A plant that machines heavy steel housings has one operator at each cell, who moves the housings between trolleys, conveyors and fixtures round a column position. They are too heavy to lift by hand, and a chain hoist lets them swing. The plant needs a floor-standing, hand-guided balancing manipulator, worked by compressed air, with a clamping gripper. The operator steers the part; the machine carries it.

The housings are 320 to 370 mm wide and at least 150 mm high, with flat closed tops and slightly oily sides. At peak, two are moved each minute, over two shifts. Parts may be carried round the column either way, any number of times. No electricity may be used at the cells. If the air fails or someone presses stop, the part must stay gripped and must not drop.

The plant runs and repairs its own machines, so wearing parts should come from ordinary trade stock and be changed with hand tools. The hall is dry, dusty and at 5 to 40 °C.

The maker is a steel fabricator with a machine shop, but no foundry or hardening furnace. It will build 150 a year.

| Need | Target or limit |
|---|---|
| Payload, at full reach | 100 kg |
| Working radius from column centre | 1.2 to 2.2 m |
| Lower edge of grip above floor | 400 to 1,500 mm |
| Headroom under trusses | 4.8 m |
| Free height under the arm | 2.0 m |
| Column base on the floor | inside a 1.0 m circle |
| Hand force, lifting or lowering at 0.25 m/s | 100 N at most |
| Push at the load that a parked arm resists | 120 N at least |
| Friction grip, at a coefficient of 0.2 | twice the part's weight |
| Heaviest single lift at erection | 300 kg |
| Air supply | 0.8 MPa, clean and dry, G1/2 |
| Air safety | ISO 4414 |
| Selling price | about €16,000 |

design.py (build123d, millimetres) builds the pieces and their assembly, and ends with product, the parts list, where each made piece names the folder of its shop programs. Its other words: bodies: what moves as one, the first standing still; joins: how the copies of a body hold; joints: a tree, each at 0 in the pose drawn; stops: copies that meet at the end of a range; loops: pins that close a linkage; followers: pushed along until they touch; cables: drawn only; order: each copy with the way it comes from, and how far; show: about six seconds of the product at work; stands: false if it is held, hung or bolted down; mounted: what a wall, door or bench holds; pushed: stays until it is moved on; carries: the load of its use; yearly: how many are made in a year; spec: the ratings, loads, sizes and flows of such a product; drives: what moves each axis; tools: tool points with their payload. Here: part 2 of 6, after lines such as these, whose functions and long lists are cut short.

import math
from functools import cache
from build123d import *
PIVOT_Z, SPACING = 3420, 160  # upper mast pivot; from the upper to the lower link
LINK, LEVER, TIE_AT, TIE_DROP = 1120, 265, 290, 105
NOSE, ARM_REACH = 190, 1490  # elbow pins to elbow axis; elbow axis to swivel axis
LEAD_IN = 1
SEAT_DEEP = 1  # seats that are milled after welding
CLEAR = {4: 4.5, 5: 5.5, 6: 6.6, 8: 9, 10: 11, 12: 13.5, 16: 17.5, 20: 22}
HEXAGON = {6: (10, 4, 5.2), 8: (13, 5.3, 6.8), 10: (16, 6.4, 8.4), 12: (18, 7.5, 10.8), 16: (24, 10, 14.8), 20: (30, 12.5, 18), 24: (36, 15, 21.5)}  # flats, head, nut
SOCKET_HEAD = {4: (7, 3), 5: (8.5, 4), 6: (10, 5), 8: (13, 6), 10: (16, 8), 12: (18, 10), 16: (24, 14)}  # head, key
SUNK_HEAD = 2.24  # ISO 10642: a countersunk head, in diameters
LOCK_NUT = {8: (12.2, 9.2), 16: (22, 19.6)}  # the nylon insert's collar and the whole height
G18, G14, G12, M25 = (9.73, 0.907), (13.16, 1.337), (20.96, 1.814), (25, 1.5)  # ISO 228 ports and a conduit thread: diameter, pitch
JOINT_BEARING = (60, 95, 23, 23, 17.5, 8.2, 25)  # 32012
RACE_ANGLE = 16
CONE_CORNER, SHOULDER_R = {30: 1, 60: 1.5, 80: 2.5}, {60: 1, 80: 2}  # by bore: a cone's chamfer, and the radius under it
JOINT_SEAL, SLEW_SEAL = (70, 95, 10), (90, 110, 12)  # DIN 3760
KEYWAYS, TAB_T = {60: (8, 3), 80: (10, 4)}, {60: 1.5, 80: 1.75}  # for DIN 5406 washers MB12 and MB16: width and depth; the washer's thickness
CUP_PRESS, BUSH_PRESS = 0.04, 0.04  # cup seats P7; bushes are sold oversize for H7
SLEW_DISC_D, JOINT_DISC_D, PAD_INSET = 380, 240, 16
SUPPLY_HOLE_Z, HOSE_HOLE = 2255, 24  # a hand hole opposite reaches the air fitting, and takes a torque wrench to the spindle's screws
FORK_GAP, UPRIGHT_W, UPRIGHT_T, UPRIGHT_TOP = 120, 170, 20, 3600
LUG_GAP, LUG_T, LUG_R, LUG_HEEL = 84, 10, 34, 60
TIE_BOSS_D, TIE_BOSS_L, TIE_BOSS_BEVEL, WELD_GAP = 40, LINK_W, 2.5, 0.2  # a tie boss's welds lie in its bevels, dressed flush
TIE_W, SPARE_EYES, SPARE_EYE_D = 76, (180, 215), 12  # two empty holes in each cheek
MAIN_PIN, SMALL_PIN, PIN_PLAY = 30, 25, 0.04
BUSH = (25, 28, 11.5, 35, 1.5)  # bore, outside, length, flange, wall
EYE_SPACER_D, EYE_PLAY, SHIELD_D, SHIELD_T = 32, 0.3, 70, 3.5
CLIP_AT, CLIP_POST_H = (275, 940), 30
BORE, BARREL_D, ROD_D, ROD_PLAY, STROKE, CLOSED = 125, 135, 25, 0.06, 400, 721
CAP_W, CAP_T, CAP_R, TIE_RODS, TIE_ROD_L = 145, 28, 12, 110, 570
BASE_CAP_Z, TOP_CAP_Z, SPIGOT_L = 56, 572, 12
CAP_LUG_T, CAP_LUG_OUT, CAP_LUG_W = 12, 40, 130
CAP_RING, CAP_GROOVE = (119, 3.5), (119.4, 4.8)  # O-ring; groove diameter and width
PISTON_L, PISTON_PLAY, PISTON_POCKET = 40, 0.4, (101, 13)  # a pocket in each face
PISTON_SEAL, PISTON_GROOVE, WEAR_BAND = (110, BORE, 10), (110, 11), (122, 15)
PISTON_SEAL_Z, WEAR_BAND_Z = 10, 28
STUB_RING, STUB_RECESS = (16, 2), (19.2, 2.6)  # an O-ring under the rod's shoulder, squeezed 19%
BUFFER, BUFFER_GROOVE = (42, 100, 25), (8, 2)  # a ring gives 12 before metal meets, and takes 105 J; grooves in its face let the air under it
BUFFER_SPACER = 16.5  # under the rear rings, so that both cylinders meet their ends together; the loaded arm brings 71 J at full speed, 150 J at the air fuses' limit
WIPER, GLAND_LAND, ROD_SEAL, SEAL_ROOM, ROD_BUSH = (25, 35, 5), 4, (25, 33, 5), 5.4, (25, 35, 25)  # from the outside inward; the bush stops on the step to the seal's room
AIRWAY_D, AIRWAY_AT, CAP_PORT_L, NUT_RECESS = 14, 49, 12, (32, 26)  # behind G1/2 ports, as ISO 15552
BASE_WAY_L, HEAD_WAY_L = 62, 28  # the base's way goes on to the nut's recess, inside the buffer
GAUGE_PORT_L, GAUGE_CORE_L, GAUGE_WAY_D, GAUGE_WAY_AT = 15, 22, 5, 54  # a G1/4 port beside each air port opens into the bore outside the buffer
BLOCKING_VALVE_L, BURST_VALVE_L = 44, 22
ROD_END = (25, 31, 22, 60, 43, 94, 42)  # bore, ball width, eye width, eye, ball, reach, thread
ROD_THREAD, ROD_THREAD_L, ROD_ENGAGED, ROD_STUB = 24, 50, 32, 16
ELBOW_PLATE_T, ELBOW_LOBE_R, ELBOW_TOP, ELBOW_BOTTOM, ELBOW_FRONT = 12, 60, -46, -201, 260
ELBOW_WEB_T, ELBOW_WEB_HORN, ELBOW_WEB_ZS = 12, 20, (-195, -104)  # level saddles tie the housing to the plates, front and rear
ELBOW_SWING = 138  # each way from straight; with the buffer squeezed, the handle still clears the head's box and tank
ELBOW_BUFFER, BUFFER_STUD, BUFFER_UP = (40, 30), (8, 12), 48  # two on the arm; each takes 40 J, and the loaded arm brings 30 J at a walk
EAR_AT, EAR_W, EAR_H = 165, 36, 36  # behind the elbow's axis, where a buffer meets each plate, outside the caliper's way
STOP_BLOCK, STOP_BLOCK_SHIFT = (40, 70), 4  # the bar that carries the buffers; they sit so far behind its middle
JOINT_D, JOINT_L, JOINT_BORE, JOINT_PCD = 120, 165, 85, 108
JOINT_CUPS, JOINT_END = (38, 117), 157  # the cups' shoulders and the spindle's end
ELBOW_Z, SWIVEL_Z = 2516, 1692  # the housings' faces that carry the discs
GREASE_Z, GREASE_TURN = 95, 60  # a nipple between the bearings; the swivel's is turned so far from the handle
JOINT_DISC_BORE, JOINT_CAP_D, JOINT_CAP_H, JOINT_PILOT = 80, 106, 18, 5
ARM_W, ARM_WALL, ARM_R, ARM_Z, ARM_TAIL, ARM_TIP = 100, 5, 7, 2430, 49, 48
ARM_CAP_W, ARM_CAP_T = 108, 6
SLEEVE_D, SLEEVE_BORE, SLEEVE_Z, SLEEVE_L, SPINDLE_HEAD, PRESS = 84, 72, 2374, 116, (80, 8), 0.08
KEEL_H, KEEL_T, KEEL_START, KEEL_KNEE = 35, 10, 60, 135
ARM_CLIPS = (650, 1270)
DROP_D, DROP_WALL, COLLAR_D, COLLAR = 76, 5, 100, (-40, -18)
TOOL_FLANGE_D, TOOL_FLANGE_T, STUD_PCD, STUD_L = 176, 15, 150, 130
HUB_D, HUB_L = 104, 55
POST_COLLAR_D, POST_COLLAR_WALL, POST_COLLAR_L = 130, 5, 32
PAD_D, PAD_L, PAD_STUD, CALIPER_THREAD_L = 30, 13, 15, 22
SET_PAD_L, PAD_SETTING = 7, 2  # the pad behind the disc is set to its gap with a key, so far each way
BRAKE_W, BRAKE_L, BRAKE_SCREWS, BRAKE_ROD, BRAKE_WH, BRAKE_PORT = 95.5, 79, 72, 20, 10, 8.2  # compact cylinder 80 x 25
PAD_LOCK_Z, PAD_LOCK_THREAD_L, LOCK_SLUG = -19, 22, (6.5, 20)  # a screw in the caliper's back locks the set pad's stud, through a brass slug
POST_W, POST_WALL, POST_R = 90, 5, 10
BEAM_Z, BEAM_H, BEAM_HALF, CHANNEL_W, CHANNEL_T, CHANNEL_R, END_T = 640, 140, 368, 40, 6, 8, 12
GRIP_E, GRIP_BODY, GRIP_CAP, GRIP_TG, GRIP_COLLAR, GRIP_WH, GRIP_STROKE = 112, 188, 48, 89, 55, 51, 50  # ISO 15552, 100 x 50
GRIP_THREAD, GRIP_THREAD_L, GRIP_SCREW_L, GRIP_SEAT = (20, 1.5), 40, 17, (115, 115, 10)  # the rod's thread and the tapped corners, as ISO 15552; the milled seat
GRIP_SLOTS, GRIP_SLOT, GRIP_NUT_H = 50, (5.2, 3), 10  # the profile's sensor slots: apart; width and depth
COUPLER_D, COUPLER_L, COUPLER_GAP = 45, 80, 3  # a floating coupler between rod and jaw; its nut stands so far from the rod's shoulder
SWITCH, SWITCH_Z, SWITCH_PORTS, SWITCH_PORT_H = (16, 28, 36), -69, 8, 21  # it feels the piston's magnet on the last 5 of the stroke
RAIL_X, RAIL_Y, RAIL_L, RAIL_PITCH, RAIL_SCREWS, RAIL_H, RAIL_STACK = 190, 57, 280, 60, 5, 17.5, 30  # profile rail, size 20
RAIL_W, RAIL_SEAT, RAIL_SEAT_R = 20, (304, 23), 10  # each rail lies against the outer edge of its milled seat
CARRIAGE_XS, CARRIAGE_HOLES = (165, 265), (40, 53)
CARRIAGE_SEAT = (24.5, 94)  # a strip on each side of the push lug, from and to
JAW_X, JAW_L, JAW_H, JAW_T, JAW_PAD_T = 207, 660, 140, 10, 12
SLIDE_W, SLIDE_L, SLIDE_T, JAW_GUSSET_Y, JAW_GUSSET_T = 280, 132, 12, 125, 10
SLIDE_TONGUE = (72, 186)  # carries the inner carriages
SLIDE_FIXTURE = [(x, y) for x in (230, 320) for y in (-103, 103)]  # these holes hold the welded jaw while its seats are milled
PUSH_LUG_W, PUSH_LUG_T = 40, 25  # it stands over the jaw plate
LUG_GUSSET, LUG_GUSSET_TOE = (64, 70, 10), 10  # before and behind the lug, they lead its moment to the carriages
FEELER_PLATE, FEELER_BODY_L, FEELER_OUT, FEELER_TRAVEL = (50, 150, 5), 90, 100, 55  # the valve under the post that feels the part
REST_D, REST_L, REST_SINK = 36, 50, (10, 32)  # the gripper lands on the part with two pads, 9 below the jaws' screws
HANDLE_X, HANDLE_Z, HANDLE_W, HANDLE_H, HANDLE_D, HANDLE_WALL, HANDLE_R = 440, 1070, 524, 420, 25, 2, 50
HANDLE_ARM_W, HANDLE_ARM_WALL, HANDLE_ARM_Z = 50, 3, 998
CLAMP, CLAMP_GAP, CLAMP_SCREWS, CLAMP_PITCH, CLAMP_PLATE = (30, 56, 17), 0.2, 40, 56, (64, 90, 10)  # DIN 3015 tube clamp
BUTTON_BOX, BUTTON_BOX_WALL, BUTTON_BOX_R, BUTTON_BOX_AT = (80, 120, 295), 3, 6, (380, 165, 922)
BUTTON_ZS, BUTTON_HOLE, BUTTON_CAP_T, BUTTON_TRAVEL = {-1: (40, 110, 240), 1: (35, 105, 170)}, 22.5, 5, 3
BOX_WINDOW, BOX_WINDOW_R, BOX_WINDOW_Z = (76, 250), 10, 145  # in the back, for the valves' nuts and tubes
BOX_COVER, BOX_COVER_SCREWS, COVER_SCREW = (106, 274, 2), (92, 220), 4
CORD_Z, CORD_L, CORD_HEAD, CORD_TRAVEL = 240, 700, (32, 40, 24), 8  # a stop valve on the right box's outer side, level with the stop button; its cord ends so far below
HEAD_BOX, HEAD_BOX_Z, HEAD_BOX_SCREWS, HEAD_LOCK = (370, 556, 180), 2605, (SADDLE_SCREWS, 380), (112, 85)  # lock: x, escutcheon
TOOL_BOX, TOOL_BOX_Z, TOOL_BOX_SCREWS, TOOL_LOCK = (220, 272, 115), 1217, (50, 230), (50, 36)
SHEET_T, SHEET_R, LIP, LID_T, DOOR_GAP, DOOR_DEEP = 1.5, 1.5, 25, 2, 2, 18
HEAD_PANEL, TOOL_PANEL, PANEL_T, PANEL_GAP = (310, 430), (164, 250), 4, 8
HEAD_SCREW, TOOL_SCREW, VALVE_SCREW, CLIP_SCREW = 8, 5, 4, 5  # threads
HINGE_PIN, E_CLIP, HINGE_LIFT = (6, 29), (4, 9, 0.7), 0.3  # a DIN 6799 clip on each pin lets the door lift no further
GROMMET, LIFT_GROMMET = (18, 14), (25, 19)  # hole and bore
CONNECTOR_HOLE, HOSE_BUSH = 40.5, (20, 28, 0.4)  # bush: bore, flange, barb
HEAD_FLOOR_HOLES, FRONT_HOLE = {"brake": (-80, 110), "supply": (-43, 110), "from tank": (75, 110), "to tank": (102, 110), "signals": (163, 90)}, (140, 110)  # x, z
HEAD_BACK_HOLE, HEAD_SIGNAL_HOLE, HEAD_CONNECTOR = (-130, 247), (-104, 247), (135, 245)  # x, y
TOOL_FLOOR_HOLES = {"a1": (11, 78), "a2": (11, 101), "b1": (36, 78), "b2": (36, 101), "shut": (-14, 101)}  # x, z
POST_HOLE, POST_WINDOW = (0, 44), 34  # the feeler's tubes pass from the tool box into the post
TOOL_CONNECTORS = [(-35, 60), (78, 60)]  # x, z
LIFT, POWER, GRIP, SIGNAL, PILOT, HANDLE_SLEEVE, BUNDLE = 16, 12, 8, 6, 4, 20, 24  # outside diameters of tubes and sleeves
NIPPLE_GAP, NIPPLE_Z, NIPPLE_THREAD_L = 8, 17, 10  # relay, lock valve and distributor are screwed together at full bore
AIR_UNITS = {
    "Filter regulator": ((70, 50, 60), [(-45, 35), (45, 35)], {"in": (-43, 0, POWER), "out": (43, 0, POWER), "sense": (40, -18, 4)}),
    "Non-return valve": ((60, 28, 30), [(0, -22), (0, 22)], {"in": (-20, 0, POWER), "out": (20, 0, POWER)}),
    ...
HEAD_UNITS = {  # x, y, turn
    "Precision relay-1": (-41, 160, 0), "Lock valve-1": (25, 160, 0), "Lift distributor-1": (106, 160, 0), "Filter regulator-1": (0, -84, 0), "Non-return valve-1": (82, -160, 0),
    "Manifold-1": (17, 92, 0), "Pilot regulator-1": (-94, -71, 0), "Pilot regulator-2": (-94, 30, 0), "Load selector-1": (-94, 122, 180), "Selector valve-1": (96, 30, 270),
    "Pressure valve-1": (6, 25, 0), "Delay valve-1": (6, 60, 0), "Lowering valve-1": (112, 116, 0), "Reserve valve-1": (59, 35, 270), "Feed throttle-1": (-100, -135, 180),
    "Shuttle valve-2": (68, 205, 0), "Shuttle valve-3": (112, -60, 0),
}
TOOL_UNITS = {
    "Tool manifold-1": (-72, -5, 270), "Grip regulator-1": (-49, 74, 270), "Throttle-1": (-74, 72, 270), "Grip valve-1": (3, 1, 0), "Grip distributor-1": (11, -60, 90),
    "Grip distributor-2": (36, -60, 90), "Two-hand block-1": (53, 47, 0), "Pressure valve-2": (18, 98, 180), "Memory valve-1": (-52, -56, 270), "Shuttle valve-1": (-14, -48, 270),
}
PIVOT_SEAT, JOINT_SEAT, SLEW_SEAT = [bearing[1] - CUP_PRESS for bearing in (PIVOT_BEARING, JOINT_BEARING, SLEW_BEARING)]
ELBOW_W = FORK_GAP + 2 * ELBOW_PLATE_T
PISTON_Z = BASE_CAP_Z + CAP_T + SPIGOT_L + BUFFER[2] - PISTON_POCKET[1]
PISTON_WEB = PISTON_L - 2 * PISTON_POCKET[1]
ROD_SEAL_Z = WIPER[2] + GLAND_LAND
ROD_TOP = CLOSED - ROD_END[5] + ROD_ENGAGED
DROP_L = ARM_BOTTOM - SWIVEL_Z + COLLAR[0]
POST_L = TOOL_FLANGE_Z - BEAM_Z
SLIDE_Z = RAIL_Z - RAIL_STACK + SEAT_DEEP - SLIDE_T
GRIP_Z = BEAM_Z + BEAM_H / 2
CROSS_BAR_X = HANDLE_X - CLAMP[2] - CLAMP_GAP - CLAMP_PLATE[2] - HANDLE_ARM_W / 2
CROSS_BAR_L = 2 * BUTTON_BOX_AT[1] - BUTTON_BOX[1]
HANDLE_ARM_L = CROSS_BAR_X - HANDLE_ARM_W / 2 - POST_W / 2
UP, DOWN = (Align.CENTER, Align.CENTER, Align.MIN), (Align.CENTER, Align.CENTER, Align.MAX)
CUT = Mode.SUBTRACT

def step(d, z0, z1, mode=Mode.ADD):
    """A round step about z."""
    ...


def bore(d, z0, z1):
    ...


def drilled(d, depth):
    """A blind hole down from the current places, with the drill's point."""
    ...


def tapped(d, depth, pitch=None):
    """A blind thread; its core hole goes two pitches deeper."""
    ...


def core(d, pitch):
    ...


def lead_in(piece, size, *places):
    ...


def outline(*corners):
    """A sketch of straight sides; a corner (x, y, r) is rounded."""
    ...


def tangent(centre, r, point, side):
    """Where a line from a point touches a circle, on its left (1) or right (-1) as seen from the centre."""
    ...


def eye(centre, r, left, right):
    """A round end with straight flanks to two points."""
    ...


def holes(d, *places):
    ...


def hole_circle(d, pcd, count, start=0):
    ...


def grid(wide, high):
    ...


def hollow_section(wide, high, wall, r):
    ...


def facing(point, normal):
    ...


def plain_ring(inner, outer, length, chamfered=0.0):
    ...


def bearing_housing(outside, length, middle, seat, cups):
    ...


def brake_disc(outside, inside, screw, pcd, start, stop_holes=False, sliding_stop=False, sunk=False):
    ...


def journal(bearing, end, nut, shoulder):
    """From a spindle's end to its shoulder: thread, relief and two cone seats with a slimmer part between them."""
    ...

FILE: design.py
@cache
def make_tie_eye_spacer():
    return plain_ring(SMALL_PIN + 0.2, EYE_SPACER_D, (LUG_GAP - ROD_END[1]) / 2, 0.5)


@cache
def make_tie_plate():
    half, low = TIE_W / 2, -SPACING - TIE_DROP
    with BuildPart() as plate:
        with BuildSketch():
            with Locations((0, low / 2)):
                SlotCenterToCenter(-low, 2 * half, rotation=90)
            holes(SMALL_PIN, (0, 0), (0, -SPACING), (0, low))
        extrude(amount=LUG_T)
    return plate.part


# ================================================================ Lift cylinders

def cylinder_cap(tie_hole, cross_way):
    """A square cap, its outer face on z = 0 and its spigot up, with the air port toward +x and the gauge port toward -y."""
    top = CAP_T + SPIGOT_L
    with BuildPart() as cap:
        with BuildSketch():
            RectangleRounded(CAP_W, CAP_W, CAP_R)
            holes(tie_hole, *grid(TIE_RODS, TIE_RODS))
        extrude(amount=CAP_T)
        step(BORE - 0.2, CAP_T, top)
        lead_in(cap, LEAD_IN, (BORE - 0.2, top))
        with Locations((0, 0, CAP_T + (SPIGOT_L - CAP_GROOVE[1]) / 2)):
            add(plain_ring(CAP_GROOVE[0], BORE, CAP_GROOVE[1]), mode=CUT)
        with Locations(facing((CAP_W / 2, 0, CAP_T / 2), (1, 0, 0))):
            tapped(G12[0], CAP_PORT_L, G12[1])
            drilled(AIRWAY_D, cross_way)
        with Locations((AIRWAY_AT, 0, top)):
            bore(AIRWAY_D, 0, CAP_T / 2 - top)
        with Locations(facing((0, -CAP_W / 2, CAP_T / 2), (0, -1, 0))):
            bore(G14[0], 0, -GAUGE_PORT_L)
            drilled(core(*G14), GAUGE_CORE_L)
        with Locations((0, -GAUGE_WAY_AT, top)):
            bore(GAUGE_WAY_D, 0, CAP_T / 2 - top)
    return cap.part


@cache
def make_cylinder_base():
    top = CAP_T + SPIGOT_L
    with BuildPart() as base:
        add(cylinder_cap(12, BASE_WAY_L))
        bore(NUT_RECESS[0], top - NUT_RECESS[1], top)
    return base.part


@cache
def make_cylinder_head():
    top = CAP_T + SPIGOT_L
    with BuildPart() as head:
        add(cylinder_cap(CLEAR[12], HEAD_WAY_L))
        bore(ROD_D + 0.5, 0, top)
        bore(WIPER[1], 0, WIPER[2])
        bore(ROD_SEAL[1], ROD_SEAL_Z, top)
        bore(ROD_BUSH[1], ROD_SEAL_Z + SEAL_ROOM, top)
        lead_in(head, 0.5, (ROD_BUSH[1], top), (WIPER[1], 0))
    return head.part


@cache
def make_cylinder_lug():
    with BuildPart() as lug:
        with BuildSketch():
            eye((0, 0), 30, (-CAP_LUG_W / 2, BASE_CAP_Z), (CAP_LUG_W / 2, BASE_CAP_Z))
            holes(BUSH[1], (0, 0))
        extrude(amount=CAP_LUG_T)
    return lug.part


BARREL_L = TOP_CAP_Z - BASE_CAP_Z - CAP_T


@cache
def make_barrel():
    """Cut from drawn cylinder tube, whose bore stays as sold: H9, Ra 0.4."""
    with BuildPart() as barrel:
        add(plain_ring(BORE, BARREL_D, BARREL_L))
        lead_in(barrel, 1.5, (BORE, 0), (BORE, BARREL_L))
    return barrel.part


@cache
def make_piston():
    with BuildPart() as piston:
        step(BORE - PISTON_PLAY, 0, PISTON_L)
        bore(ROD_STUB, 0, PISTON_L)
        bore(PISTON_POCKET[0], 0, PISTON_POCKET[1])
        bore(PISTON_POCKET[0], PISTON_L - PISTON_POCKET[1], PISTON_L)
        bore(STUB_RECESS[0], PISTON_L - PISTON_POCKET[1] - STUB_RECESS[1], PISTON_L)
        lead_in(piston, LEAD_IN, (BORE - PISTON_PLAY, 0), (BORE - PISTON_PLAY, PISTON_L))
        for z, (d, wide) in ((PISTON_SEAL_Z, PISTON_GROOVE), (WEAR_BAND_Z, WEAR_BAND)):
            with Locations((0, 0, z - wide / 2)):
                add(plain_ring(d, BORE, wide), mode=CUT)
    return piston.part


@cache
def make_buffer_spacer():
    return plain_ring(BUFFER[0], PISTON_POCKET[0] - 0.1, BUFFER_SPACER, 0.5)


ROD_SHOULDER_Z = PISTON_Z + PISTON_POCKET[1] + PISTON_WEB
ROD_L, STUB_L, STUB_THREAD_L, STUB_PLAY, RUN_OUT, ROD_RAMP = ROD_TOP - ROD_SHOULDER_Z, 38, 28, 0.05, 3.5, 2


@cache
def make_piston_rod():
    with BuildPart() as rod:
        step(ROD_STUB, -STUB_L, STUB_THREAD_L - STUB_L)
        step(ROD_STUB - STUB_PLAY, STUB_THREAD_L - STUB_L, 0)
        step(ROD_D - ROD_PLAY, 0, ROD_L - ROD_THREAD_L - ROD_RAMP)
        with Locations((0, 0, ROD_L - ROD_THREAD_L)):
            Cone((ROD_D - ROD_PLAY) / 2, ROD_THREAD / 2, ROD_RAMP, align=DOWN)  # leads into the seal
        step(ROD_THREAD, ROD_L - ROD_THREAD_L, ROD_L)
        lead_in(rod, 1.5, (ROD_STUB, -STUB_L), (ROD_THREAD, ROD_L))
    return rod.part


# ================================================================ Elbow and outer arm

@cache
def make_elbow_plate():
    r = ELBOW_LOBE_R
    neck, ear, low = (105, ELBOW_TOP), NOSE - EAR_AT, ELBOW_BOTTOM - EAR_H
    with BuildPart() as plate:
        with BuildSketch():
            outline((-r, 0), (-r, ELBOW_BOTTOM, 45), (ear - EAR_W, ELBOW_BOTTOM), (ear - EAR_W / 2, low, 8), (ear + EAR_W / 2, low, 8), (ear + EAR_W / 2, ELBOW_BOTTOM, 4),
                    (ELBOW_FRONT, ELBOW_BOTTOM, 5), (ELBOW_FRONT, ELBOW_TOP - 42, 10), (ELBOW_FRONT - 24, ELBOW_TOP, 10), (*neck, 70), tangent((0, 0), r, neck, 1))
            Circle(r)
            holes(MAIN_PIN, (0, 0), (0, -SPACING))
        extrude(amount=ELBOW_PLATE_T)
    return plate.part


@cache
def make_elbow_web():
    """About the elbow's axis; its seams to the housing and to both plates lie open from above and below."""
    half, reach = FORK_GAP / 2, ELBOW_FRONT - NOSE
    with BuildPart() as web:
        with BuildSketch():
            outline((ELBOW_WEB_HORN, -half), (reach, -half), (reach, half), (ELBOW_WEB_HORN, half))
            holes(JOINT_D + WELD_GAP, (0, 0))
        extrude(amount=ELBOW_WEB_T)
    return web.part


def buffer_seat():
    """Along and beside the arm: where a buffer stands, so that it lies flat on its ear at the end of the swing."""
    seat = Vector(-EAR_AT, ELBOW_W / 2 + ELBOW_BUFFER[1]).rotate(Axis.Z, -ELBOW_SWING)
    return seat.X, seat.Y


def buffer_places():
    x, y = buffer_seat()
    return [Pos(x, side * y, BUFFER_UP) * Rot(0, 0, -side * ELBOW_SWING) * Rot(90 * side, 0, 0) for side in (-1, 1)]


@cache
def make_stop_block():
    """A mitred length of flat bar that stands across the arm; x counts from the elbow's axis."""
    (x, y), (thick, high), slope = buffer_seat(), STOP_BLOCK, math.tan(math.radians(180 - ELBOW_SWING))
    half = [(x + dx, y + dx * slope) for dx in (-STOP_BLOCK_SHIFT - thick / 2, -STOP_BLOCK_SHIFT + thick / 2)]
    with BuildPart() as block:
        with BuildSketch():
            outline(*half, *[(u, -v) for u, v in half[::-1]])
        extrude(amount=high)
        with Locations(*buffer_places()):
            tapped(BUFFER_STUD[0], BUFFER_STUD[1] + 2)
    return block.part


@cache
def make_joint_housing():
    with BuildPart() as housing:
        add(bearing_housing(JOINT_D, JOINT_L, JOINT_BORE, JOINT_SEAT, JOINT_CUPS))
        with Locations(Rot(180, 0, 0)), PolarLocations(JOINT_PCD / 2, 6):
            tapped(6, 15)
        with Locations(facing((JOINT_D / 2, 0, GREASE_Z), (1, 0, 0))):
            bore(GREASE_NIPPLE_D, 0, -JOINT_D / 4)
    return housing.part


@cache
def make_elbow_disc():
    return brake_disc(JOINT_DISC_D, JOINT_DISC_BORE, 6, JOINT_PCD, 0, sunk=True)


@cache
def make_swivel_disc():
    return brake_disc(JOINT_DISC_D, JOINT_DISC_BORE, 6, JOINT_PCD, 0, sliding_stop=True, sunk=True)


JOINT_SHOULDER, JOINT_THREAD_Z, SLEEVE_RAMP = JOINT_CUPS[0] - JOINT_BEARING[2], JOINT_CUPS[1] + JOINT_BEARING[2], 2


def joint_journal(spindle, start):
    """Seal land, bearing seats and the thread for the slotted nut, as elbow and swivel both have them."""
    step(JOINT_SEAL[0], start, JOINT_SHOULDER)
    add(journal(JOINT_BEARING, JOINT_END, JOINT_THREAD_Z, JOINT_SHOULDER))
    lead_in(spindle, LEAD_IN, (JOINT_SEAL[0], JOINT_SHOULDER))


@cache
def make_elbow_spindle():
    seat = SLEEVE_Z - ELBOW_Z
    with BuildPart() as spindle:
        step(SPINDLE_HEAD[0], seat - SPINDLE_HEAD[1], seat)
        step(SLEEVE_BORE + PRESS, seat, seat + SLEEVE_L - SLEEVE_RAMP)
        with Locations((0, 0, seat + SLEEVE_L)):
            Cone((SLEEVE_BORE + PRESS) / 2, JOINT_SEAL[0] / 2 + 0.15, SLEEVE_RAMP, align=DOWN)  # leads into the sleeve; the step is the grinding wheel's
        lead_in(spindle, LEAD_IN, (SPINDLE_HEAD[0], seat - SPINDLE_HEAD[1]))
        joint_journal(spindle, seat + SLEEVE_L)
    return spindle.part


@cache
def make_swivel_spindle():
    spigot = DROP_D - 2 * DROP_WALL - 2 * WELD_GAP
    with BuildPart() as spindle:
        step(spigot, COLLAR[0] - 15, COLLAR[0])
        step(COLLAR_D, *COLLAR)
        lead_in(spindle, LEAD_IN, (spigot, COLLAR[0] - 15))
        lead_in(spindle, 3, (COLLAR_D, COLLAR[0]))
        joint_journal(spindle, COLLAR[1])
    return spindle.part


@cache
def make_elbow_cap():
    with BuildPart() as cap:
        step(JOINT_SEAT + PRESS, -JOINT_PILOT, 0)
        step(JOINT_CAP_D, 0, JOINT_CAP_H)
        lead_in(cap, 6, (JOINT_CAP_D, JOINT_CAP_H))
        lead_in(cap, 2, (JOINT_CAP_D, 0))  # takes the blade that levers it out
        lead_in(cap, LEAD_IN, (JOINT_SEAT + PRESS, -JOINT_PILOT))
    return cap.part


CLIP_SCREW_X, CLIP_CENTRE = 21, 15.3  # of a 25 mm P-clip


@cache
def make_arm_tube():
    with BuildPart() as tube:
        with BuildSketch(Plane.YZ.offset(-ARM_TAIL)):
            hollow_section(ARM_W, ARM_W, ARM_WALL, ARM_R)
        extrude(amount=ARM_TAIL + ARM_REACH + ARM_TIP)
        bore(SLEEVE_D + WELD_GAP, -ARM_W / 2, ARM_W / 2)
        with Locations(*[facing((x, -ARM_W / 2, CLIP_SCREW_X), (0, -1, 0)) for x in ARM_CLIPS]):
            bore(CLIP_SCREW, 0, -ARM_WALL)
        with Locations((ARM_REACH, 0, -ARM_W / 2)):
            bore(10, 0, ARM_WALL)  # vents the drop tube
    return tube.part


@cache
def make_arm_sleeve():
    return plain_ring(SLEEVE_BORE, SLEEVE_D, SLEEVE_L, LEAD_IN)


@cache
def make_arm_cap():
    with BuildPart() as cap:
        with BuildSketch():
            RectangleRounded(ARM_CAP_W, ARM_CAP_W - 2, 3)
        extrude(amount=ARM_CAP_T)
    return cap.part


@cache
def make_arm_keel():
    end = ARM_REACH - DROP_D / 2
    with BuildPart() as keel:
        with BuildSketch():
            outline((KEEL_START, 0), (KEEL_START + 10, -KEEL_H), (end - 8, -KEEL_H, KEEL_KNEE - KEEL_H - 5), (end - 8, -KEEL_KNEE), (end, -KEEL_KNEE), (end, -8), (end - 8, 0))
        extrude(amount=KEEL_T)
    return keel.part


@cache
def make_drop_tube():
    return plain_ring(DROP_D - 2 * DROP_WALL, DROP_D, DROP_L)


# ================================================================ Swivel and gripper

def stud_flange(middle, hole):
    with BuildPart() as flange:
        with BuildSketch():
            Circle(TOOL_FLANGE_D / 2)
            holes(middle, (0, 0))
            hole_circle(hole, STUD_PCD, 4, 45)
        extrude(amount=TOOL_FLANGE_T)
    return flange.part


HUB_PILOT = 50


@cache
def make_swivel_flange():
    return stud_flange(JOINT_D + 2 * WELD_GAP, CLEAR[12])


@cache
def make_tool_flange():
    return stud_flange(HUB_PILOT + 2 * WELD_GAP, 12)


@cache
def make_swivel_hub():
    with BuildPart() as hub:
        step(HUB_PILOT, -JOINT_PILOT, 0)
        step(HUB_D, 0, HUB_L)
        step(JOINT_BEARING[1] - 0.2, HUB_L, HUB_L + JOINT_PILOT)
        lead_in(hub, LEAD_IN, (HUB_PILOT, -JOINT_PILOT), (JOINT_BEARING[1] - 0.2, HUB_L + JOINT_PILOT))
    return hub.part


@cache
def make_post_collar():
    return plain_ring(POST_COLLAR_D - 2 * POST_COLLAR_WALL, POST_COLLAR_D, POST_COLLAR_L)


@cache
def make_tool_post():
    with BuildPart() as post:
        with BuildSketch():
            hollow_section(POST_W, POST_W, POST_WALL, POST_R)
        extrude(amount=POST_L)
        with Locations(*[facing((x, -POST_W / 2, TOOL_BOX_Z - BEAM_Z + z), (0, -1, 0)) for x, z in grid(*TOOL_BOX_SCREWS)]):
            bore(TOOL_SCREW, 0, -POST_WALL)
        with Locations(facing((POST_HOLE[0], -POST_W / 2, TOOL_BOX_Z - BEAM_Z + POST_HOLE[1]), (0, -1, 0))):
            bore(HOSE_HOLE, 0, -POST_WALL)
    return post.part


def rail_screw_xs():
    return [RAIL_X + (k - RAIL_SCREWS // 2) * RAIL_PITCH for k in range(RAIL_SCREWS)]


RAIL_OFFSET = POST_W / 2 + CHANNEL_W - RAIL_Y  # from the channel's back to its rail


@cache
def make_beam_channel():
    """Its back lies on z = 0 and its flanges stand up; the one at -y carries the rails and the feeler plate."""
    with BuildPart() as channel:
        with BuildSketch(Plane.YZ):
            for inset, mode in ((0, Mode.ADD), (CHANNEL_T, CUT)):
                with Locations((0, CHANNEL_W)):
                    RectangleRounded(BEAM_H - 2 * inset, 2 * (CHANNEL_W - inset), CHANNEL_R + CHANNEL_T - inset, mode=mode)
            with Locations((0, CHANNEL_W)):
                Rectangle(BEAM_H, CHANNEL_W, align=(Align.CENTER, Align.MIN), mode=CUT)
        extrude(amount=BEAM_HALF, both=True)
        with BuildSketch(Plane.XZ.offset(BEAM_H / 2)):
            with Locations(*[(side * RAIL_X, RAIL_OFFSET + (RAIL_SEAT[1] - RAIL_W) / 2) for side in (-1, 1)]):
                RectangleRounded(*RAIL_SEAT, RAIL_SEAT_R)
        extrude(amount=-SEAT_DEEP, mode=CUT)
        with Locations(*[facing((x, -BEAM_H / 2, RAIL_OFFSET), (0, -1, 0)) for x in (0, *rail_screw_xs(), *[-x for x in rail_screw_xs()])]):
            bore(5, 0, -CHANNEL_T)
    return channel.part


@cache
def make_beam_end():
    with BuildPart() as end:
        with BuildSketch():
            RectangleRounded(POST_W + 2 * CHANNEL_W, BEAM_H, CHANNEL_R)
            holes(GRIP_COLLAR + 0.4, (0, 0))
            holes(CLEAR[10], *grid(GRIP_TG, GRIP_TG))
        extrude(amount=END_T)
        with BuildSketch(Plane.XY.offset(END_T)):
            RectangleRounded(*GRIP_SEAT)
        extrude(amount=-SEAT_DEEP, mode=CUT)
    return end.part


def carriage_screw_places():
    return [(middle + x, side * RAIL_Y + y) for side in (-1, 1) for middle in CARRIAGE_XS for x, y in grid(*CARRIAGE_HOLES)]


@cache
def make_jaw_slide():
    with BuildPart() as slide:
        with BuildSketch():
            half = [(JAW_X - SLIDE_TONGUE[0], SLIDE_TONGUE[1] / 2, 3), (JAW_X, SLIDE_TONGUE[1] / 2, 3), (JAW_X, SLIDE_W / 2, 3), (JAW_X + SLIDE_L, SLIDE_W / 2, 3)]
            outline(*half, *[(x, -y, r) for x, y, r in half[::-1]])
            holes(CLEAR[6], *carriage_screw_places(), *SLIDE_FIXTURE)
        extrude(amount=SLIDE_T)
        with Locations((JAW_X, 0, SLIDE_T)), GridLocations(1, sum(CARRIAGE_SEAT), 1, 2):
            Box(2 * SLIDE_L, CARRIAGE_SEAT[1] - CARRIAGE_SEAT[0], SEAT_DEEP, align=DOWN, mode=CUT)
    return slide.part


def jaw_face(thick, inset):
    with BuildPart() as face:
        with BuildSketch():
            RectangleRounded(JAW_L - 2 * inset, JAW_H - 2 * inset, 4)
        extrude(amount=thick)
    return face.part


@cache
def make_jaw_plate():
    return jaw_face(JAW_T, 0)


@cache
def make_jaw_pad():
    return jaw_face(JAW_PAD_T, 1)


@cache
def make_jaw_gusset():
    reach = SLIDE_L - JAW_T - 6
    with BuildPart() as gusset:
        with BuildSketch():
            outline((8, 0), (0, -8), (0, 6 - JAW_H), (10, 6 - JAW_H), (reach, -10), (reach, 0))
        extrude(amount=JAW_GUSSET_T)
    return gusset.part


@cache
def make_push_lug():
    sole = SLIDE_Z + SLIDE_T - GRIP_Z
    with BuildPart() as lug:
        with BuildSketch():
            outline((-PUSH_LUG_W / 2, sole), (PUSH_LUG_W / 2, sole), (PUSH_LUG_W / 2, 0), (-PUSH_LUG_W / 2, 0))
            Circle(PUSH_LUG_W / 2)
            holes(GRIP_THREAD[0], (0, 0))
        extrude(amount=PUSH_LUG_T)
    return lug.part


@cache
def make_lug_gusset():
    reach, high, thick = LUG_GUSSET
    with BuildPart() as gusset:
        with BuildSketch():
            outline((8, 0), (reach, 0), (reach, LUG_GUSSET_TOE), (LUG_GUSSET_TOE, high), (0, high), (0, 8))
        extrude(amount=thick)
    return gusset.part


@cache
def make_feeler_plate():
    with BuildPart() as plate:
        with BuildSketch():
            RectangleRounded(*FEELER_PLATE[:2], 5)
            holes(BUTTON_HOLE, (0, 0))
            holes(CLEAR[5], (0, -RAIL_Y), (0, RAIL_Y))
        extrude(amount=FEELER_PLATE[2])
    return plate.part


@cache
def make_rest_pad():
    with BuildPart() as pad:
        step(REST_D, 0, REST_L)
        bore(CLEAR[5], 0, REST_L)
        bore(REST_SINK[0], REST_L - REST_SINK[1], REST_L)
        lead_in(pad, 2, (REST_D, REST_L))
    return pad.part


# ================================================================ Handle

def handle_section(length):
    with BuildPart() as tube:
        with BuildSketch():
            hollow_section(HANDLE_ARM_W, HANDLE_ARM_W, HANDLE_ARM_WALL, 2 * HANDLE_ARM_WALL)
        extrude(amount=length)
    return tube.part


@cache
def make_handle_arm():
    return handle_section(HANDLE_ARM_L)


@cache
def make_cross_bar():
    return handle_section(CROSS_BAR_L)


@cache
def make_clamp_plate():
    with BuildPart() as plate:
        with BuildSketch():
            RectangleRounded(*CLAMP_PLATE[:2], 4)
            holes(6, *grid(CLAMP_SCREWS, CLAMP_PITCH))
        extrude(amount=CLAMP_PLATE[2])
    return plate.part


@cache
def make_handle_bow():
    with BuildPart() as bow:
        with BuildLine() as path:
            FilletPolyline((0, -HANDLE_H / 2), (HANDLE_W / 2, -HANDLE_H / 2), (HANDLE_W / 2, HANDLE_H / 2), (0, HANDLE_H / 2), radius=HANDLE_R)
        with BuildSketch(Plane(origin=(0, -HANDLE_H / 2, 0), z_dir=(1, 0, 0))):
            Circle(HANDLE_D / 2)
            Circle(HANDLE_D / 2 - HANDLE_WALL, mode=CUT)
        sweep(path=path.line)
    return bow.part


HANDLE_BAR_START = 6  # from the bows' axis to the middle bar's ends


@cache
def make_handle_bar():
    with BuildPart() as bar:
        with BuildSketch(Plane.YZ):
            Circle(HANDLE_D / 2)
            Circle(HANDLE_D / 2 - HANDLE_WALL, mode=CUT)
        extrude(amount=HANDLE_H / 2 - HANDLE_BAR_START, both=True)
        with Locations((-HANDLE_H / 2, 0), (HANDLE_H / 2, 0)):
            Hole(HANDLE_D / 2 + WELD_GAP / 2)
    return bar.part

def button_box(side):
    """Buttons face +x; the tubes pass into the cross bar on the inner side."""
    deep, wide, high = BUTTON_BOX
    with BuildPart() as box:
        with BuildSketch():
            hollow_section(deep, wide, BUTTON_BOX_WALL, BUTTON_BOX_R)
        extrude(amount=high)
        with Locations(*[facing((deep / 2, 0, z), (1, 0, 0)) for z in BUTTON_ZS[side]]):
            bore(BUTTON_HOLE, 0, -BUTTON_BOX_WALL)
        with Locations(facing((CROSS_BAR_X - BUTTON_BOX_AT[0], -side * wide / 2, HANDLE_ARM_Z - BUTTON_BOX_AT[2]), (0, -side, 0))):
            bore(HOSE_HOLE, 0, -BUTTON_BOX_WALL)
        if side > 0:
            with Locations(facing((0, wide / 2, CORD_Z), (0, 1, 0))):
                bore(BUTTON_HOLE, 0, -BUTTON_BOX_WALL)
        with BuildSketch(Plane.YZ.offset(-deep / 2)):
            with Locations((0, BOX_WINDOW_Z)):
                RectangleRounded(*BOX_WINDOW, BOX_WINDOW_R)
                with GridLocations(*BOX_COVER_SCREWS, 2, 2):
                    Circle(COVER_SCREW / 2)
        extrude(amount=BUTTON_BOX_WALL, mode=CUT)
    return box.part


@cache
def make_button_cover():
    with BuildPart() as cover:
        with BuildSketch():
            RectangleRounded(*BOX_COVER[:2], BOX_WINDOW_R)
            holes(CLEAR[COVER_SCREW], *grid(*BOX_COVER_SCREWS))
        extrude(amount=BOX_COVER[2])
    return cover.part


@cache
def make_left_button_box():
    return button_box(-1)


@cache
def make_right_button_box():
    return button_box(1)


def button_box_top(thread):
    with BuildPart() as top:
        with BuildSketch():
            RectangleRounded(*BUTTON_BOX[:2], BUTTON_BOX_R)
            if thread:
                holes(thread, (0, 0))
        extrude(amount=BUTTON_CAP_T)
    return top.part


@cache
def make_left_box_top():
    return button_box_top(M25[0])


@cache
def make_right_box_top():
    return button_box_top(0)


# ================================================================ Control boxes

def box_shell(size, thread, screws, back_holes):
    """Back, both sides and two lips, folded from one sheet."""
    wide, high, deep = size
    with BuildPart() as shell:
        with BuildSketch(Plane.XZ):
            with Locations((0, deep / 2)):
                hollow_section(wide, deep, SHEET_T, SHEET_R + SHEET_T)
            with Locations((0, deep)):
                Rectangle(wide - 2 * LIP, 4 * SHEET_T, mode=CUT)
        extrude(amount=high / 2, both=True)
        for d, place in [*[(CLEAR[thread], p) for p in grid(*screws)], *back_holes]:
            with Locations(place):
                bore(d, 0, SHEET_T)
    return shell.part


HEAD_BACK_HOLES = ((LIFT_GROMMET[0], HEAD_BACK_HOLE), (GROMMET[0], HEAD_SIGNAL_HOLE), (CONNECTOR_HOLE, HEAD_CONNECTOR))


@cache
def make_head_box_shell():
    return box_shell(HEAD_BOX, HEAD_SCREW, HEAD_BOX_SCREWS, HEAD_BACK_HOLES)


@cache
def make_tool_box_shell():
    return box_shell(TOOL_BOX, TOOL_SCREW, TOOL_BOX_SCREWS, [(POST_WINDOW, POST_HOLE)])


def box_lid(size, *hole_sets):
    with BuildPart() as lid:
        with BuildSketch():
            with Locations((0, size[2] / 2)):
                RectangleRounded(size[0], size[2], SHEET_R + SHEET_T)
            for d, places in hole_sets:
                holes(d, *places)
        extrude(amount=LID_T)
    return lid.part


@cache
def make_head_box_roof():
    return box_lid(HEAD_BOX)


@cache
def make_head_box_floor():
    return box_lid(HEAD_BOX, (GROMMET[0], HEAD_FLOOR_HOLES.values()), (LIFT_GROMMET[0], [FRONT_HOLE]))


@cache
def make_tool_box_roof():
    return box_lid(TOOL_BOX)


@cache
def make_tool_box_floor():
    return box_lid(TOOL_BOX, (GROMMET[0], TOOL_FLOOR_HOLES.values()), (CONNECTOR_HOLE, TOOL_CONNECTORS))


LOCK_D, LOCK_FLATS, DOOR_RELIEF = 19, 16, 0.5


def box_door(size, lock_x):
    """A shallow pan: its front lies on z = 0 and its four flanges stand up."""
    wide, high, bend = size[0], size[1] + 2 * LID_T, SHEET_R + SHEET_T
    with BuildPart() as door:
        for plane, across, along in ((Plane.XZ, wide, high), (Plane.YZ, high, wide)):
            with BuildSketch(plane):
                with Locations((0, DOOR_DEEP)):
                    hollow_section(across, 2 * DOOR_DEEP, SHEET_T, bend)
                    Rectangle(across, DOOR_DEEP, align=(Align.CENTER, Align.MIN), mode=CUT)
            extrude(amount=along / 2 - bend - DOOR_RELIEF, both=True)
        with BuildSketch():
            with Locations((lock_x, 0)):
                Circle(LOCK_D / 2 + 0.1)
                Rectangle(2 * LOCK_D, LOCK_FLATS + 0.2, mode=Mode.INTERSECT)
        extrude(amount=SHEET_T, mode=CUT)
    return door.part


@cache
def make_head_box_door():
    return box_door(HEAD_BOX, HEAD_LOCK[0])


@cache
def make_tool_box_door():
    return box_door(TOOL_BOX, TOOL_LOCK[0])


def unit_screw_places(units):
    screws = [Vector(x, y) + Vector(*screw).rotate(Axis.Z, turn) for name, (x, y, turn) in units.items() for screw in AIR_UNITS[name[:-2]][1]]
    return [(round(screw.X), round(screw.Y)) for screw in screws]


def valve_panel(size, thread, screws, units, window=None):
    with BuildPart() as panel:
        with BuildSketch():
            RectangleRounded(*size, 5)
            holes(CLEAR[thread], *grid(*screws))
            holes(VALVE_SCREW, *unit_screw_places(units))
            if window:
                holes(POST_WINDOW, window)
        extrude(amount=PANEL_T)
    return panel.part


@cache
def make_head_panel():
    return valve_panel(HEAD_PANEL, HEAD_SCREW, HEAD_BOX_SCREWS, HEAD_UNITS)


@cache
def make_tool_panel():
    return valve_panel(TOOL_PANEL, TOOL_SCREW, TOOL_BOX_SCREWS, TOOL_UNITS, POST_HOLE)


# ================================================================ Bought: fasteners

def hexagon(flats, z0, z1, mode=Mode.ADD):
    with BuildPart(mode=Mode.PRIVATE) as prism:
        with BuildSketch(Plane.XY.offset(z0)):
            RegularPolygon(flats / 2, 6, major_radius=False)
        extrude(amount=z1 - z0)
    add(prism.part, mode=mode)


@cache
def make_cap_screw(d, length):
    head, key = SOCKET_HEAD[d]
    with BuildPart() as screw:
        step(head, 0, d)
        step(d, 0, -length)
        lead_in(screw, 0.5, (head, d), (d, -length))
        hexagon(key, 0.45 * d, d, CUT)
    return screw.part


@cache
def make_sunk_screw(d, length):
    """The top of its head lies on z = 0."""
    head = SUNK_HEAD * d
    with BuildPart() as screw:
        Cone(d / 2, head / 2, (head - d) / 2, align=DOWN)
        step(d, 0, -length)
        lead_in(screw, 0.5, (d, -length))
        hexagon(SOCKET_HEAD[d][1] - 1, 0, -0.4 * d, CUT)
    return screw.part


@cache
def make_grub_screw(d, length):
    with BuildPart() as screw:
        add(make_threaded_rod(d, length))
        hexagon(d / 2, 0, -d / 2, CUT)
    return screw.part


@cache
def make_lock_slug():
    with BuildPart() as slug:
        step(LOCK_SLUG[0], 0, LOCK_SLUG[1])
    return slug.part


GREASE_NIPPLE_D = 6  # thread, major diameter
GREASE_NIPPLE_DEEP = 5.5  # length of the thread
GREASE_NIPPLE_AF = 7  # hexagon, across flats
GREASE_NIPPLE_BODY = 3  # height of the hexagon
GREASE_NIPPLE_ANGLE = 0  # the head's lean from the thread's axis
GREASE_NIPPLE_Z = 3  # height at which the head's axis leaves the thread's
GREASE_NIPPLE_OUT = 0  # along the head's axis to its foot
GREASE_NIPPLE_HEAD = 6.5  # diameter of the head's bead, which the coupler grips


def make_grease_nipple_nipple():
    lean = math.radians(GREASE_NIPPLE_ANGLE)
    along = (math.sin(lean), 0, math.cos(lean))
    with BuildPart() as nipple:
        Cylinder(GREASE_NIPPLE_D / 2, GREASE_NIPPLE_DEEP, align=(Align.CENTER, Align.CENTER, Align.MAX))
        chamfer(nipple.edges().group_by(Axis.Z)[0], 0.6)
        with BuildSketch():
            RegularPolygon(GREASE_NIPPLE_AF / 2, 6, major_radius=False, rotation=30)  # a flat faces +x
        extrude(amount=GREASE_NIPPLE_BODY)
        with BuildSketch(Plane(origin=(0, 0, GREASE_NIPPLE_Z), x_dir=(along[2], 0, -along[0]), z_dir=(0, -1, 0))):  # half the head
            f = GREASE_NIPPLE_OUT
            Polygon((0, 0), (3, 0), (3, f), (2.45, f + 1.4), (2.45, f + 2.8), (GREASE_NIPPLE_HEAD / 2, f + 3.8), (GREASE_NIPPLE_HEAD / 2, f + 4.9), (1.6, f + 7.5), (0, f + 7.5), align=None)
        revolve(axis=Axis((0, 0, GREASE_NIPPLE_Z), along))
        with Locations(Plane(origin=(0, 0, GREASE_NIPPLE_Z), x_dir=(along[2], 0, -along[0]), z_dir=along).offset(GREASE_NIPPLE_OUT + 7.5)):
            Cylinder(1, 1, mode=Mode.SUBTRACT)
            with Locations((0, 0, -0.9)):
                Sphere(0.9)  # the ball that closes it
        with Locations((0, 0, -GREASE_NIPPLE_DEEP)):
            Cylinder(1.25, GREASE_NIPPLE_DEEP + GREASE_NIPPLE_Z, align=(Align.CENTER, Align.CENTER, Align.MIN), mode=Mode.SUBTRACT)
    return nipple.part


@cache
def make_hex_bolt(d, length):
    flats, head, _ = HEXAGON[d]
    with BuildPart() as bolt:
        hexagon(flats, 0, head)
        step(d, 0, -length)
        lead_in(bolt, 0.6, (d, -length))
    return bolt.part


@cache
def make_nut(d, high=None, flats=None):
    with BuildPart() as nut:
        hexagon(flats or HEXAGON[d][0], 0, high or HEXAGON[d][2])
        bore(d, 0, high or HEXAGON[d][2])
    return nut.part


@cache
def make_lock_nut(d):
    collar, high = LOCK_NUT[d]
    with BuildPart() as nut:
        add(make_nut(d))
        step(collar, HEXAGON[d][2], high)
        bore(d, 0, high)
    return nut.part


@cache
def make_ring(inner, outer, length):
    """Shims, spacer sleeves and plain bushes."""
    return plain_ring(inner, outer, length)


@cache
def make_piston_buffer():
    """Its glued back lies on z = 0."""
    with BuildPart() as buffer:
        add(plain_ring(*BUFFER))
        with Locations((0, 0, BUFFER[2]), Location((0, 0, BUFFER[2]), (0, 0, 90))):
            Box(BUFFER[1] + 2, *BUFFER_GROOVE, align=DOWN, mode=CUT)
    return buffer.part


@cache
def make_threaded_rod(d, length):
    with BuildPart() as rod:
        step(d, 0, -length)
        lead_in(rod, 0.6, (d, 0), (d, -length))
    return rod.part


@cache
def make_e_clip():
    groove, outside, thick = E_CLIP
    with BuildPart() as clip:
        add(plain_ring(groove, outside, thick))
        Box(outside, 0.8 * groove, thick, align=(Align.MIN, Align.CENTER, Align.MIN), mode=CUT)
    return clip.part


@cache
def make_elbow_buffer():
    d, high = ELBOW_BUFFER
    with BuildPart() as buffer:
        step(d, 0, high)
        fillet(buffer.edges().group_by(Axis.Z)[-1], 3)
        step(BUFFER_STUD[0], 0, -BUFFER_STUD[1])
    return buffer.part


@cache
def make_clip_post():
    with BuildPart() as post:
        step(14, 0, CLIP_POST_H)
        bore(CLIP_SCREW, CLIP_POST_H - 14, CLIP_POST_H)
    return post.part


@cache
def make_slotted_nut(size):
    d, outside, high = size
    with BuildPart() as nut:
        add(plain_ring(d, outside, high))
        lead_in(nut, 2.5, (outside, 0))
        with PolarLocations(outside / 2, 4, 45):
            Box(6, 8, high, align=UP, mode=CUT)
    return nut.part


@cache
def make_tab_washer(size):
    d, outside, _ = size
    wide, deep = KEYWAYS[d]
    with BuildPart() as washer:
        with BuildSketch():
            Circle(outside / 2 - 3)
            with PolarLocations(outside / 2 - 2, 12, 15):
                Rectangle(6, 7)
            holes(d + 0.2, (0, 0))
            with Locations((d / 2, 0)):
                Rectangle(2 * deep - 1, wide - 0.2)  # lies in the spindle's keyway
        extrude(amount=TAB_T[d])
    return washer.part


# ================================================================ Bought: bearings and seals

def raceway(size):
    """The rollers' lean, their cones' apex and its distance to their middle."""
    d, outside, wide, cone, _, roller, _ = size
    radius, lean = (d + outside) / 4, math.radians(RACE_ANGLE)
    for _ in range(5):
        lean = math.radians(RACE_ANGLE) - math.atan(roller / 2 * math.sin(lean) / radius)
    return lean, wide - 0.53 * cone - radius / math.tan(lean), radius / math.sin(lean)


@cache
def make_bearing_cup(size):
    """Its back lies on z = 0."""
    outside, wide = size[1], size[4]
    apex, slope = raceway(size)[1], math.tan(math.radians(RACE_ANGLE))
    with BuildPart() as cup:
        step(outside, 0, wide)
        lead_in(cup, 1, (outside, 0))
        Cone(0.04 - apex * slope, 0.04 + (wide - apex) * slope, wide, align=UP, mode=CUT)
    return cup.part


@cache
def make_bearing_cone(size):
    """Inner ring and rollers; its back lies at the bearing's width."""
    d, _, wide, cone, _, roller, count = size
    lean, apex, middle = raceway(size)
    taper, long = math.radians(RACE_ANGLE) - lean, 0.66 * cone
    low, high = wide - 0.87 * cone, wide - 0.19 * cone
    r_low, r_high = [(z - apex) * math.tan(lean - taper) + 0.3 for z in (low, high)]
    with BuildPart() as ring:
        with BuildSketch(Plane.XZ):
            outline((d / 2, wide - cone), (r_low, wide - cone), (r_low, low), (r_high, high + 1), (r_high + 0.3 * roller, high + 1), (r_high + 0.3 * roller, wide),
                    (d / 2 + CONE_CORNER[d], wide), (d / 2, wide - CONE_CORNER[d]))
        revolve(axis=Axis.Z)
        with Locations(*[Rot(0, 0, 360 * k / count) * Pos(0, 0, apex) * Rot(0, math.degrees(lean), 0) * Pos(0, 0, middle) for k in range(count)]):
            Cone((middle - long / 2) * math.tan(taper), (middle + long / 2) * math.tan(taper), long)
    return ring.part


@cache
def make_lip_seal(running, seat, w):
    """A shaft, rod or piston seal as fitted, its lip bent to the running diameter: its back lies on z = 0 and its lip faces +z."""
    r, h = running / 2, (seat - running) / 2
    section = [(0.93, 0), (1, 0.1), (1, 0.9), (0.93, 1), (0.75, 1), (0.7, 0.35), (0.35, 0.35), (0.35, 0.95), (0.2, 0.95), (0, 0.72), (0.15, 0.28), (0.15, 0)]
    with BuildPart() as seal:
        with BuildSketch(Plane.XZ):
            outline(*[(r + a * h, b * w) for a, b in section])
        revolve(axis=Axis.Z)
    return seal.part


@cache
def make_o_ring(size):
    with BuildPart() as ring:
        Torus((size[0] + size[1]) / 2, size[1] / 2)
    return ring.part


@cache
def make_flanged_bush():
    d, outside, long, flange, wall = BUSH
    with BuildPart() as bush:
        step(outside + BUSH_PRESS, wall - long, 0)
        step(flange, 0, wall)
        bore(d, wall - long, wall)
        lead_in(bush, 0.4, (outside + BUSH_PRESS, wall - long))
    return bush.part


@cache
def make_rod_end():
    _, _, wide, head, ball, reach, thread = ROD_END
    with BuildPart() as body:
        with Locations(Rot(90, 0, 0)):
            Cylinder(head / 2, wide)
        fillet(body.edges().filter_by(GeomType.CIRCLE), 3)
        step(33.5, -reach, -26)
        hexagon(36, -reach, 12 - reach)
        bore(ROD_THREAD, -reach, thread - reach)
        Sphere(ball / 2 + 0.03, mode=CUT)
    return body.part


@cache
def make_rod_end_ball():
    d, wide, _, _, ball, _, _ = ROD_END
    with BuildPart() as inner:
        Sphere(ball / 2)
        Box(ball, ball, wide, mode=Mode.INTERSECT)
        bore(d, -wide, wide)
    return inner.part


def rail_section(length, play):
    w, n, h = RAIL_W / 2 + play, 7.3 + play, RAIL_H
    half = [(w, -play), (w, h * 0.45), (n, h * 0.58), (n, h * 0.68), (w, h * 0.8), (w, h * 0.95 + play), (w - h * 0.05, h + play)]
    with BuildPart(mode=Mode.PRIVATE) as bar:
        with BuildSketch(Plane.YZ):
            outline(*half, *[(-y, z) for y, z in half[::-1]])
        extrude(amount=length / 2, both=True)
    return bar.part


RAIL_SINK = 8.5


@cache
def make_rail():
    with BuildPart() as rail:
        add(rail_section(RAIL_L, 0))
        with Locations((0, 0, RAIL_H)), GridLocations(RAIL_PITCH, 1, RAIL_SCREWS, 1):
            CounterBoreHole(3, 4.75, RAIL_SINK)
    return rail.part


@cache
def make_carriage():
    with BuildPart() as carriage:
        with Locations((0, 0, RAIL_STACK)):
            Box(65.2, 42, 25.4, align=DOWN)
            Box(65.2, 63, 10, align=DOWN)
        with Locations((0, 0, 4.6)):
            Box(92.2, 40.7, 24, align=UP)  # end caps
        add(rail_section(92.2, 0.15), mode=CUT)
        with Locations(*grid(*CARRIAGE_HOLES)):
            bore(6, RAIL_STACK - 10, RAIL_STACK)
    return carriage.part


# ================================================================ Bought: air cylinders, valves and fittings

@cache
def make_brake_cylinder():
    """Its rear face lies on z = 0; the port faces -y."""
    cap = 2 * BRAKE_PORT
    with BuildPart() as body:
        for z, side, high in ((0, BRAKE_W, cap), (cap, BRAKE_W - 3, BRAKE_L - 2 * cap), (BRAKE_L - cap, BRAKE_W, cap)):
            with BuildSketch(Plane.XY.offset(z)):
                RectangleRounded(side, side, 9)
            extrude(amount=high)
        with Locations((0, 0, cap)), PolarLocations(BRAKE_W / 2 - 2, 4), GridLocations(1, 30, 1, 2):
            Box(6, 6, BRAKE_L - 2 * cap, align=UP, mode=CUT)  # sensor grooves
        with Locations(*grid(BRAKE_SCREWS, BRAKE_SCREWS)):
            bore(8.5, 0, BRAKE_L)
        with Locations(facing((0, -BRAKE_W / 2, BRAKE_PORT), (0, -1, 0))):
            bore(G18[0], 0, -7.5)
        bore(BRAKE_ROD + 0.2, cap, BRAKE_L)
    return body.part


@cache
def make_brake_rod():
    with BuildPart() as rod:
        step(BRAKE_ROD, 2 * BRAKE_PORT, BRAKE_L + BRAKE_WH)
        bore(12, BRAKE_L + BRAKE_WH - 20, BRAKE_L + BRAKE_WH)
    return rod.part


@cache
def make_brake_pad(length):
    with BuildPart() as pad:
        step(PAD_D, 0, length)
        step(12, 0, -PAD_STUD)
        lead_in(pad, 0.6, (PAD_D, length), (12, -PAD_STUD))
    return pad.part


@cache
def make_set_pad():
    with BuildPart() as pad:
        step(PAD_D, 0, SET_PAD_L)
        step(12, 0, -PAD_STUD)
        lead_in(pad, 0.6, (PAD_D, SET_PAD_L), (12, -PAD_STUD))
        hexagon(6, -PAD_STUD, 5 - PAD_STUD, CUT)
    return pad.part


GRIP_PROFILE = GRIP_E - 3


@cache
def make_grip_cylinder():
    """Its front face lies on z = 0 and the rod points to +z; the ports face +y."""
    with BuildPart() as body:
        with Locations((0, 0, -GRIP_CAP / 2), (0, 0, GRIP_CAP / 2 - GRIP_BODY)):
            Box(GRIP_E, GRIP_E, GRIP_CAP)
        fillet(body.edges().filter_by(Axis.Z), 8)
        with BuildSketch(Plane.XY.offset(-GRIP_CAP)):
            RectangleRounded(GRIP_PROFILE, GRIP_PROFILE, 10)
            with PolarLocations(GRIP_PROFILE / 2, 4), GridLocations(1, GRIP_SLOTS, 1, 2):
                Rectangle(2 * GRIP_SLOT[1], GRIP_SLOT[0], mode=CUT)
        extrude(amount=2 * GRIP_CAP - GRIP_BODY)
        step(GRIP_COLLAR, 0, 38)
        step(GRIP_COLLAR, -GRIP_BODY, -GRIP_BODY - 4)
        bore(100, -GRIP_CAP, GRIP_CAP - GRIP_BODY)
        bore(25.2, -GRIP_CAP, 38)
        with Locations(*[(x, y, z) for x, y in grid(GRIP_TG, GRIP_TG) for z in (0, -GRIP_BODY)]):
            bore(10, -GRIP_SCREW_L, GRIP_SCREW_L)
        with Locations(*[facing((0, GRIP_E / 2, z), (0, 1, 0)) for z in grip_port_zs()]):
            bore(G12[0], 0, -12)
    return body.part


def grip_port_zs():
    return -GRIP_CAP / 2, GRIP_CAP / 2 - GRIP_BODY


@cache
def make_grip_rod():
    back = GRIP_CAP - GRIP_BODY
    with BuildPart() as rod:
        step(99.8, back, -GRIP_CAP - GRIP_STROKE)  # piston
        step(25, back, GRIP_WH)
        step(GRIP_THREAD[0], GRIP_WH, GRIP_WH + GRIP_THREAD_L)
        lead_in(rod, 1, (GRIP_THREAD[0], GRIP_WH + GRIP_THREAD_L))
    return rod.part


COUPLER_THREAD_L = 32


@cache
def make_rod_coupler():
    """Tapped from z = 0, with its stud on top; the ball and the sliding disc inside are not drawn."""
    with BuildPart() as coupler:
        hexagon(30, 0, 14)
        step(COUPLER_D, 14, COUPLER_L - 12)
        hexagon(24, COUPLER_L - 12, COUPLER_L)
        step(GRIP_THREAD[0], COUPLER_L, COUPLER_L + GRIP_THREAD_L)
        lead_in(coupler, 1, (COUPLER_D, 14), (COUPLER_D, COUPLER_L - 12), (GRIP_THREAD[0], COUPLER_L + GRIP_THREAD_L))
        bore(GRIP_THREAD[0], 0, COUPLER_THREAD_L)
    return coupler.part


@cache
def make_jaw_switch():
    """It stands on y = 0, its foot in a sensor slot; both ports face +z."""
    wide, high, long = SWITCH
    with BuildPart() as switch:
        with BuildSketch():
            outline((-wide / 2, 0), (wide / 2, 0), (wide / 2, high, 2), (-wide / 2, high, 2))
            Rectangle(*GRIP_SLOT, align=(Align.CENTER, Align.MAX))
        extrude(amount=long / 2, both=True)
        with Locations((0, SWITCH_PORT_H)), GridLocations(SWITCH_PORTS, 1, 2, 1):
            bore(PILOT + 0.2, long / 2, long / 2 - TUBE_GRIP)
    return switch.part


FITTING_THREAD_L, FITTING_H, ELBOW_REACH, TUBE_GRIP, CONDUIT_H = 7, 24, 26, 14, 30
ELBOW_H, PILOT_BANJO_H = {G18: 15, G12: 23}, 38


def fitting_stud(thread, passage):
    hexagon(round(thread[0] + 3), 0, 6)
    step(thread[0], 0, -FITTING_THREAD_L)
    bore(passage, -FITTING_THREAD_L, 6)


@cache
def make_straight_fitting(thread, tube):
    with BuildPart() as fitting:
        fitting_stud(thread, tube - 2)
        step(tube + 7, 6, FITTING_H)
        bore(tube - 2, 6, FITTING_H)
        bore(tube + 0.2, FITTING_H - TUBE_GRIP, FITTING_H)
    return fitting.part


@cache
def make_elbow_fitting(thread, tube):
    """The tube goes in from +x."""
    with BuildPart() as fitting:
        fitting_stud(thread, tube - 2)
        step(tube + 8, 6, ELBOW_H[thread] + tube / 2 + 4)
        with Locations(Location((0, 0, ELBOW_H[thread]), (0, 90, 0))):
            step(tube + 6, 0, ELBOW_REACH)
            bore(tube + 0.2, ELBOW_REACH - TUBE_GRIP, ELBOW_REACH)
            bore(tube - 3, 0, ELBOW_REACH)
        bore(tube - 2, 6, ELBOW_H[thread] + tube / 2)
    return fitting.part


@cache
def make_piloted_elbow(turn):
    """A grip cylinder's elbow, with a small banjo on top for the pilot tube."""
    with BuildPart() as fitting:
        add(make_elbow_fitting(G12, GRIP))
        step(GRIP + 8, ELBOW_H[G12] + GRIP / 2 + 4, PILOT_BANJO_H + PILOT + 2)
        with Locations(Rot(0, 0, turn) * Location((0, 0, PILOT_BANJO_H), (0, 90, 0))):
            step(PILOT + 6, 0, ELBOW_REACH)
            bore(PILOT + 0.2, ELBOW_REACH - TUBE_GRIP, ELBOW_REACH)
    return fitting.part


@cache
def make_burst_valve():
    """Male G1/2 into the blocking valve, female G1/2 on top; its sprung poppet is not drawn."""
    with BuildPart() as valve:
        hexagon(27, 0, BURST_VALVE_L)
        step(G12[0], 0, -NIPPLE_THREAD_L)
        bore(AIRWAY_D, -NIPPLE_THREAD_L, BURST_VALVE_L)
        bore(G12[0], BURST_VALVE_L - NIPPLE_THREAD_L, BURST_VALVE_L)
    return valve.part


def pilot_port(high):
    """A push-in port for a pilot tube, which goes in from +x."""
    with Locations(Location((0, 0, high), (0, 90, 0))):
        step(PILOT + 6, 0, ELBOW_REACH)
        bore(PILOT + 0.2, ELBOW_REACH - TUBE_GRIP, ELBOW_REACH)
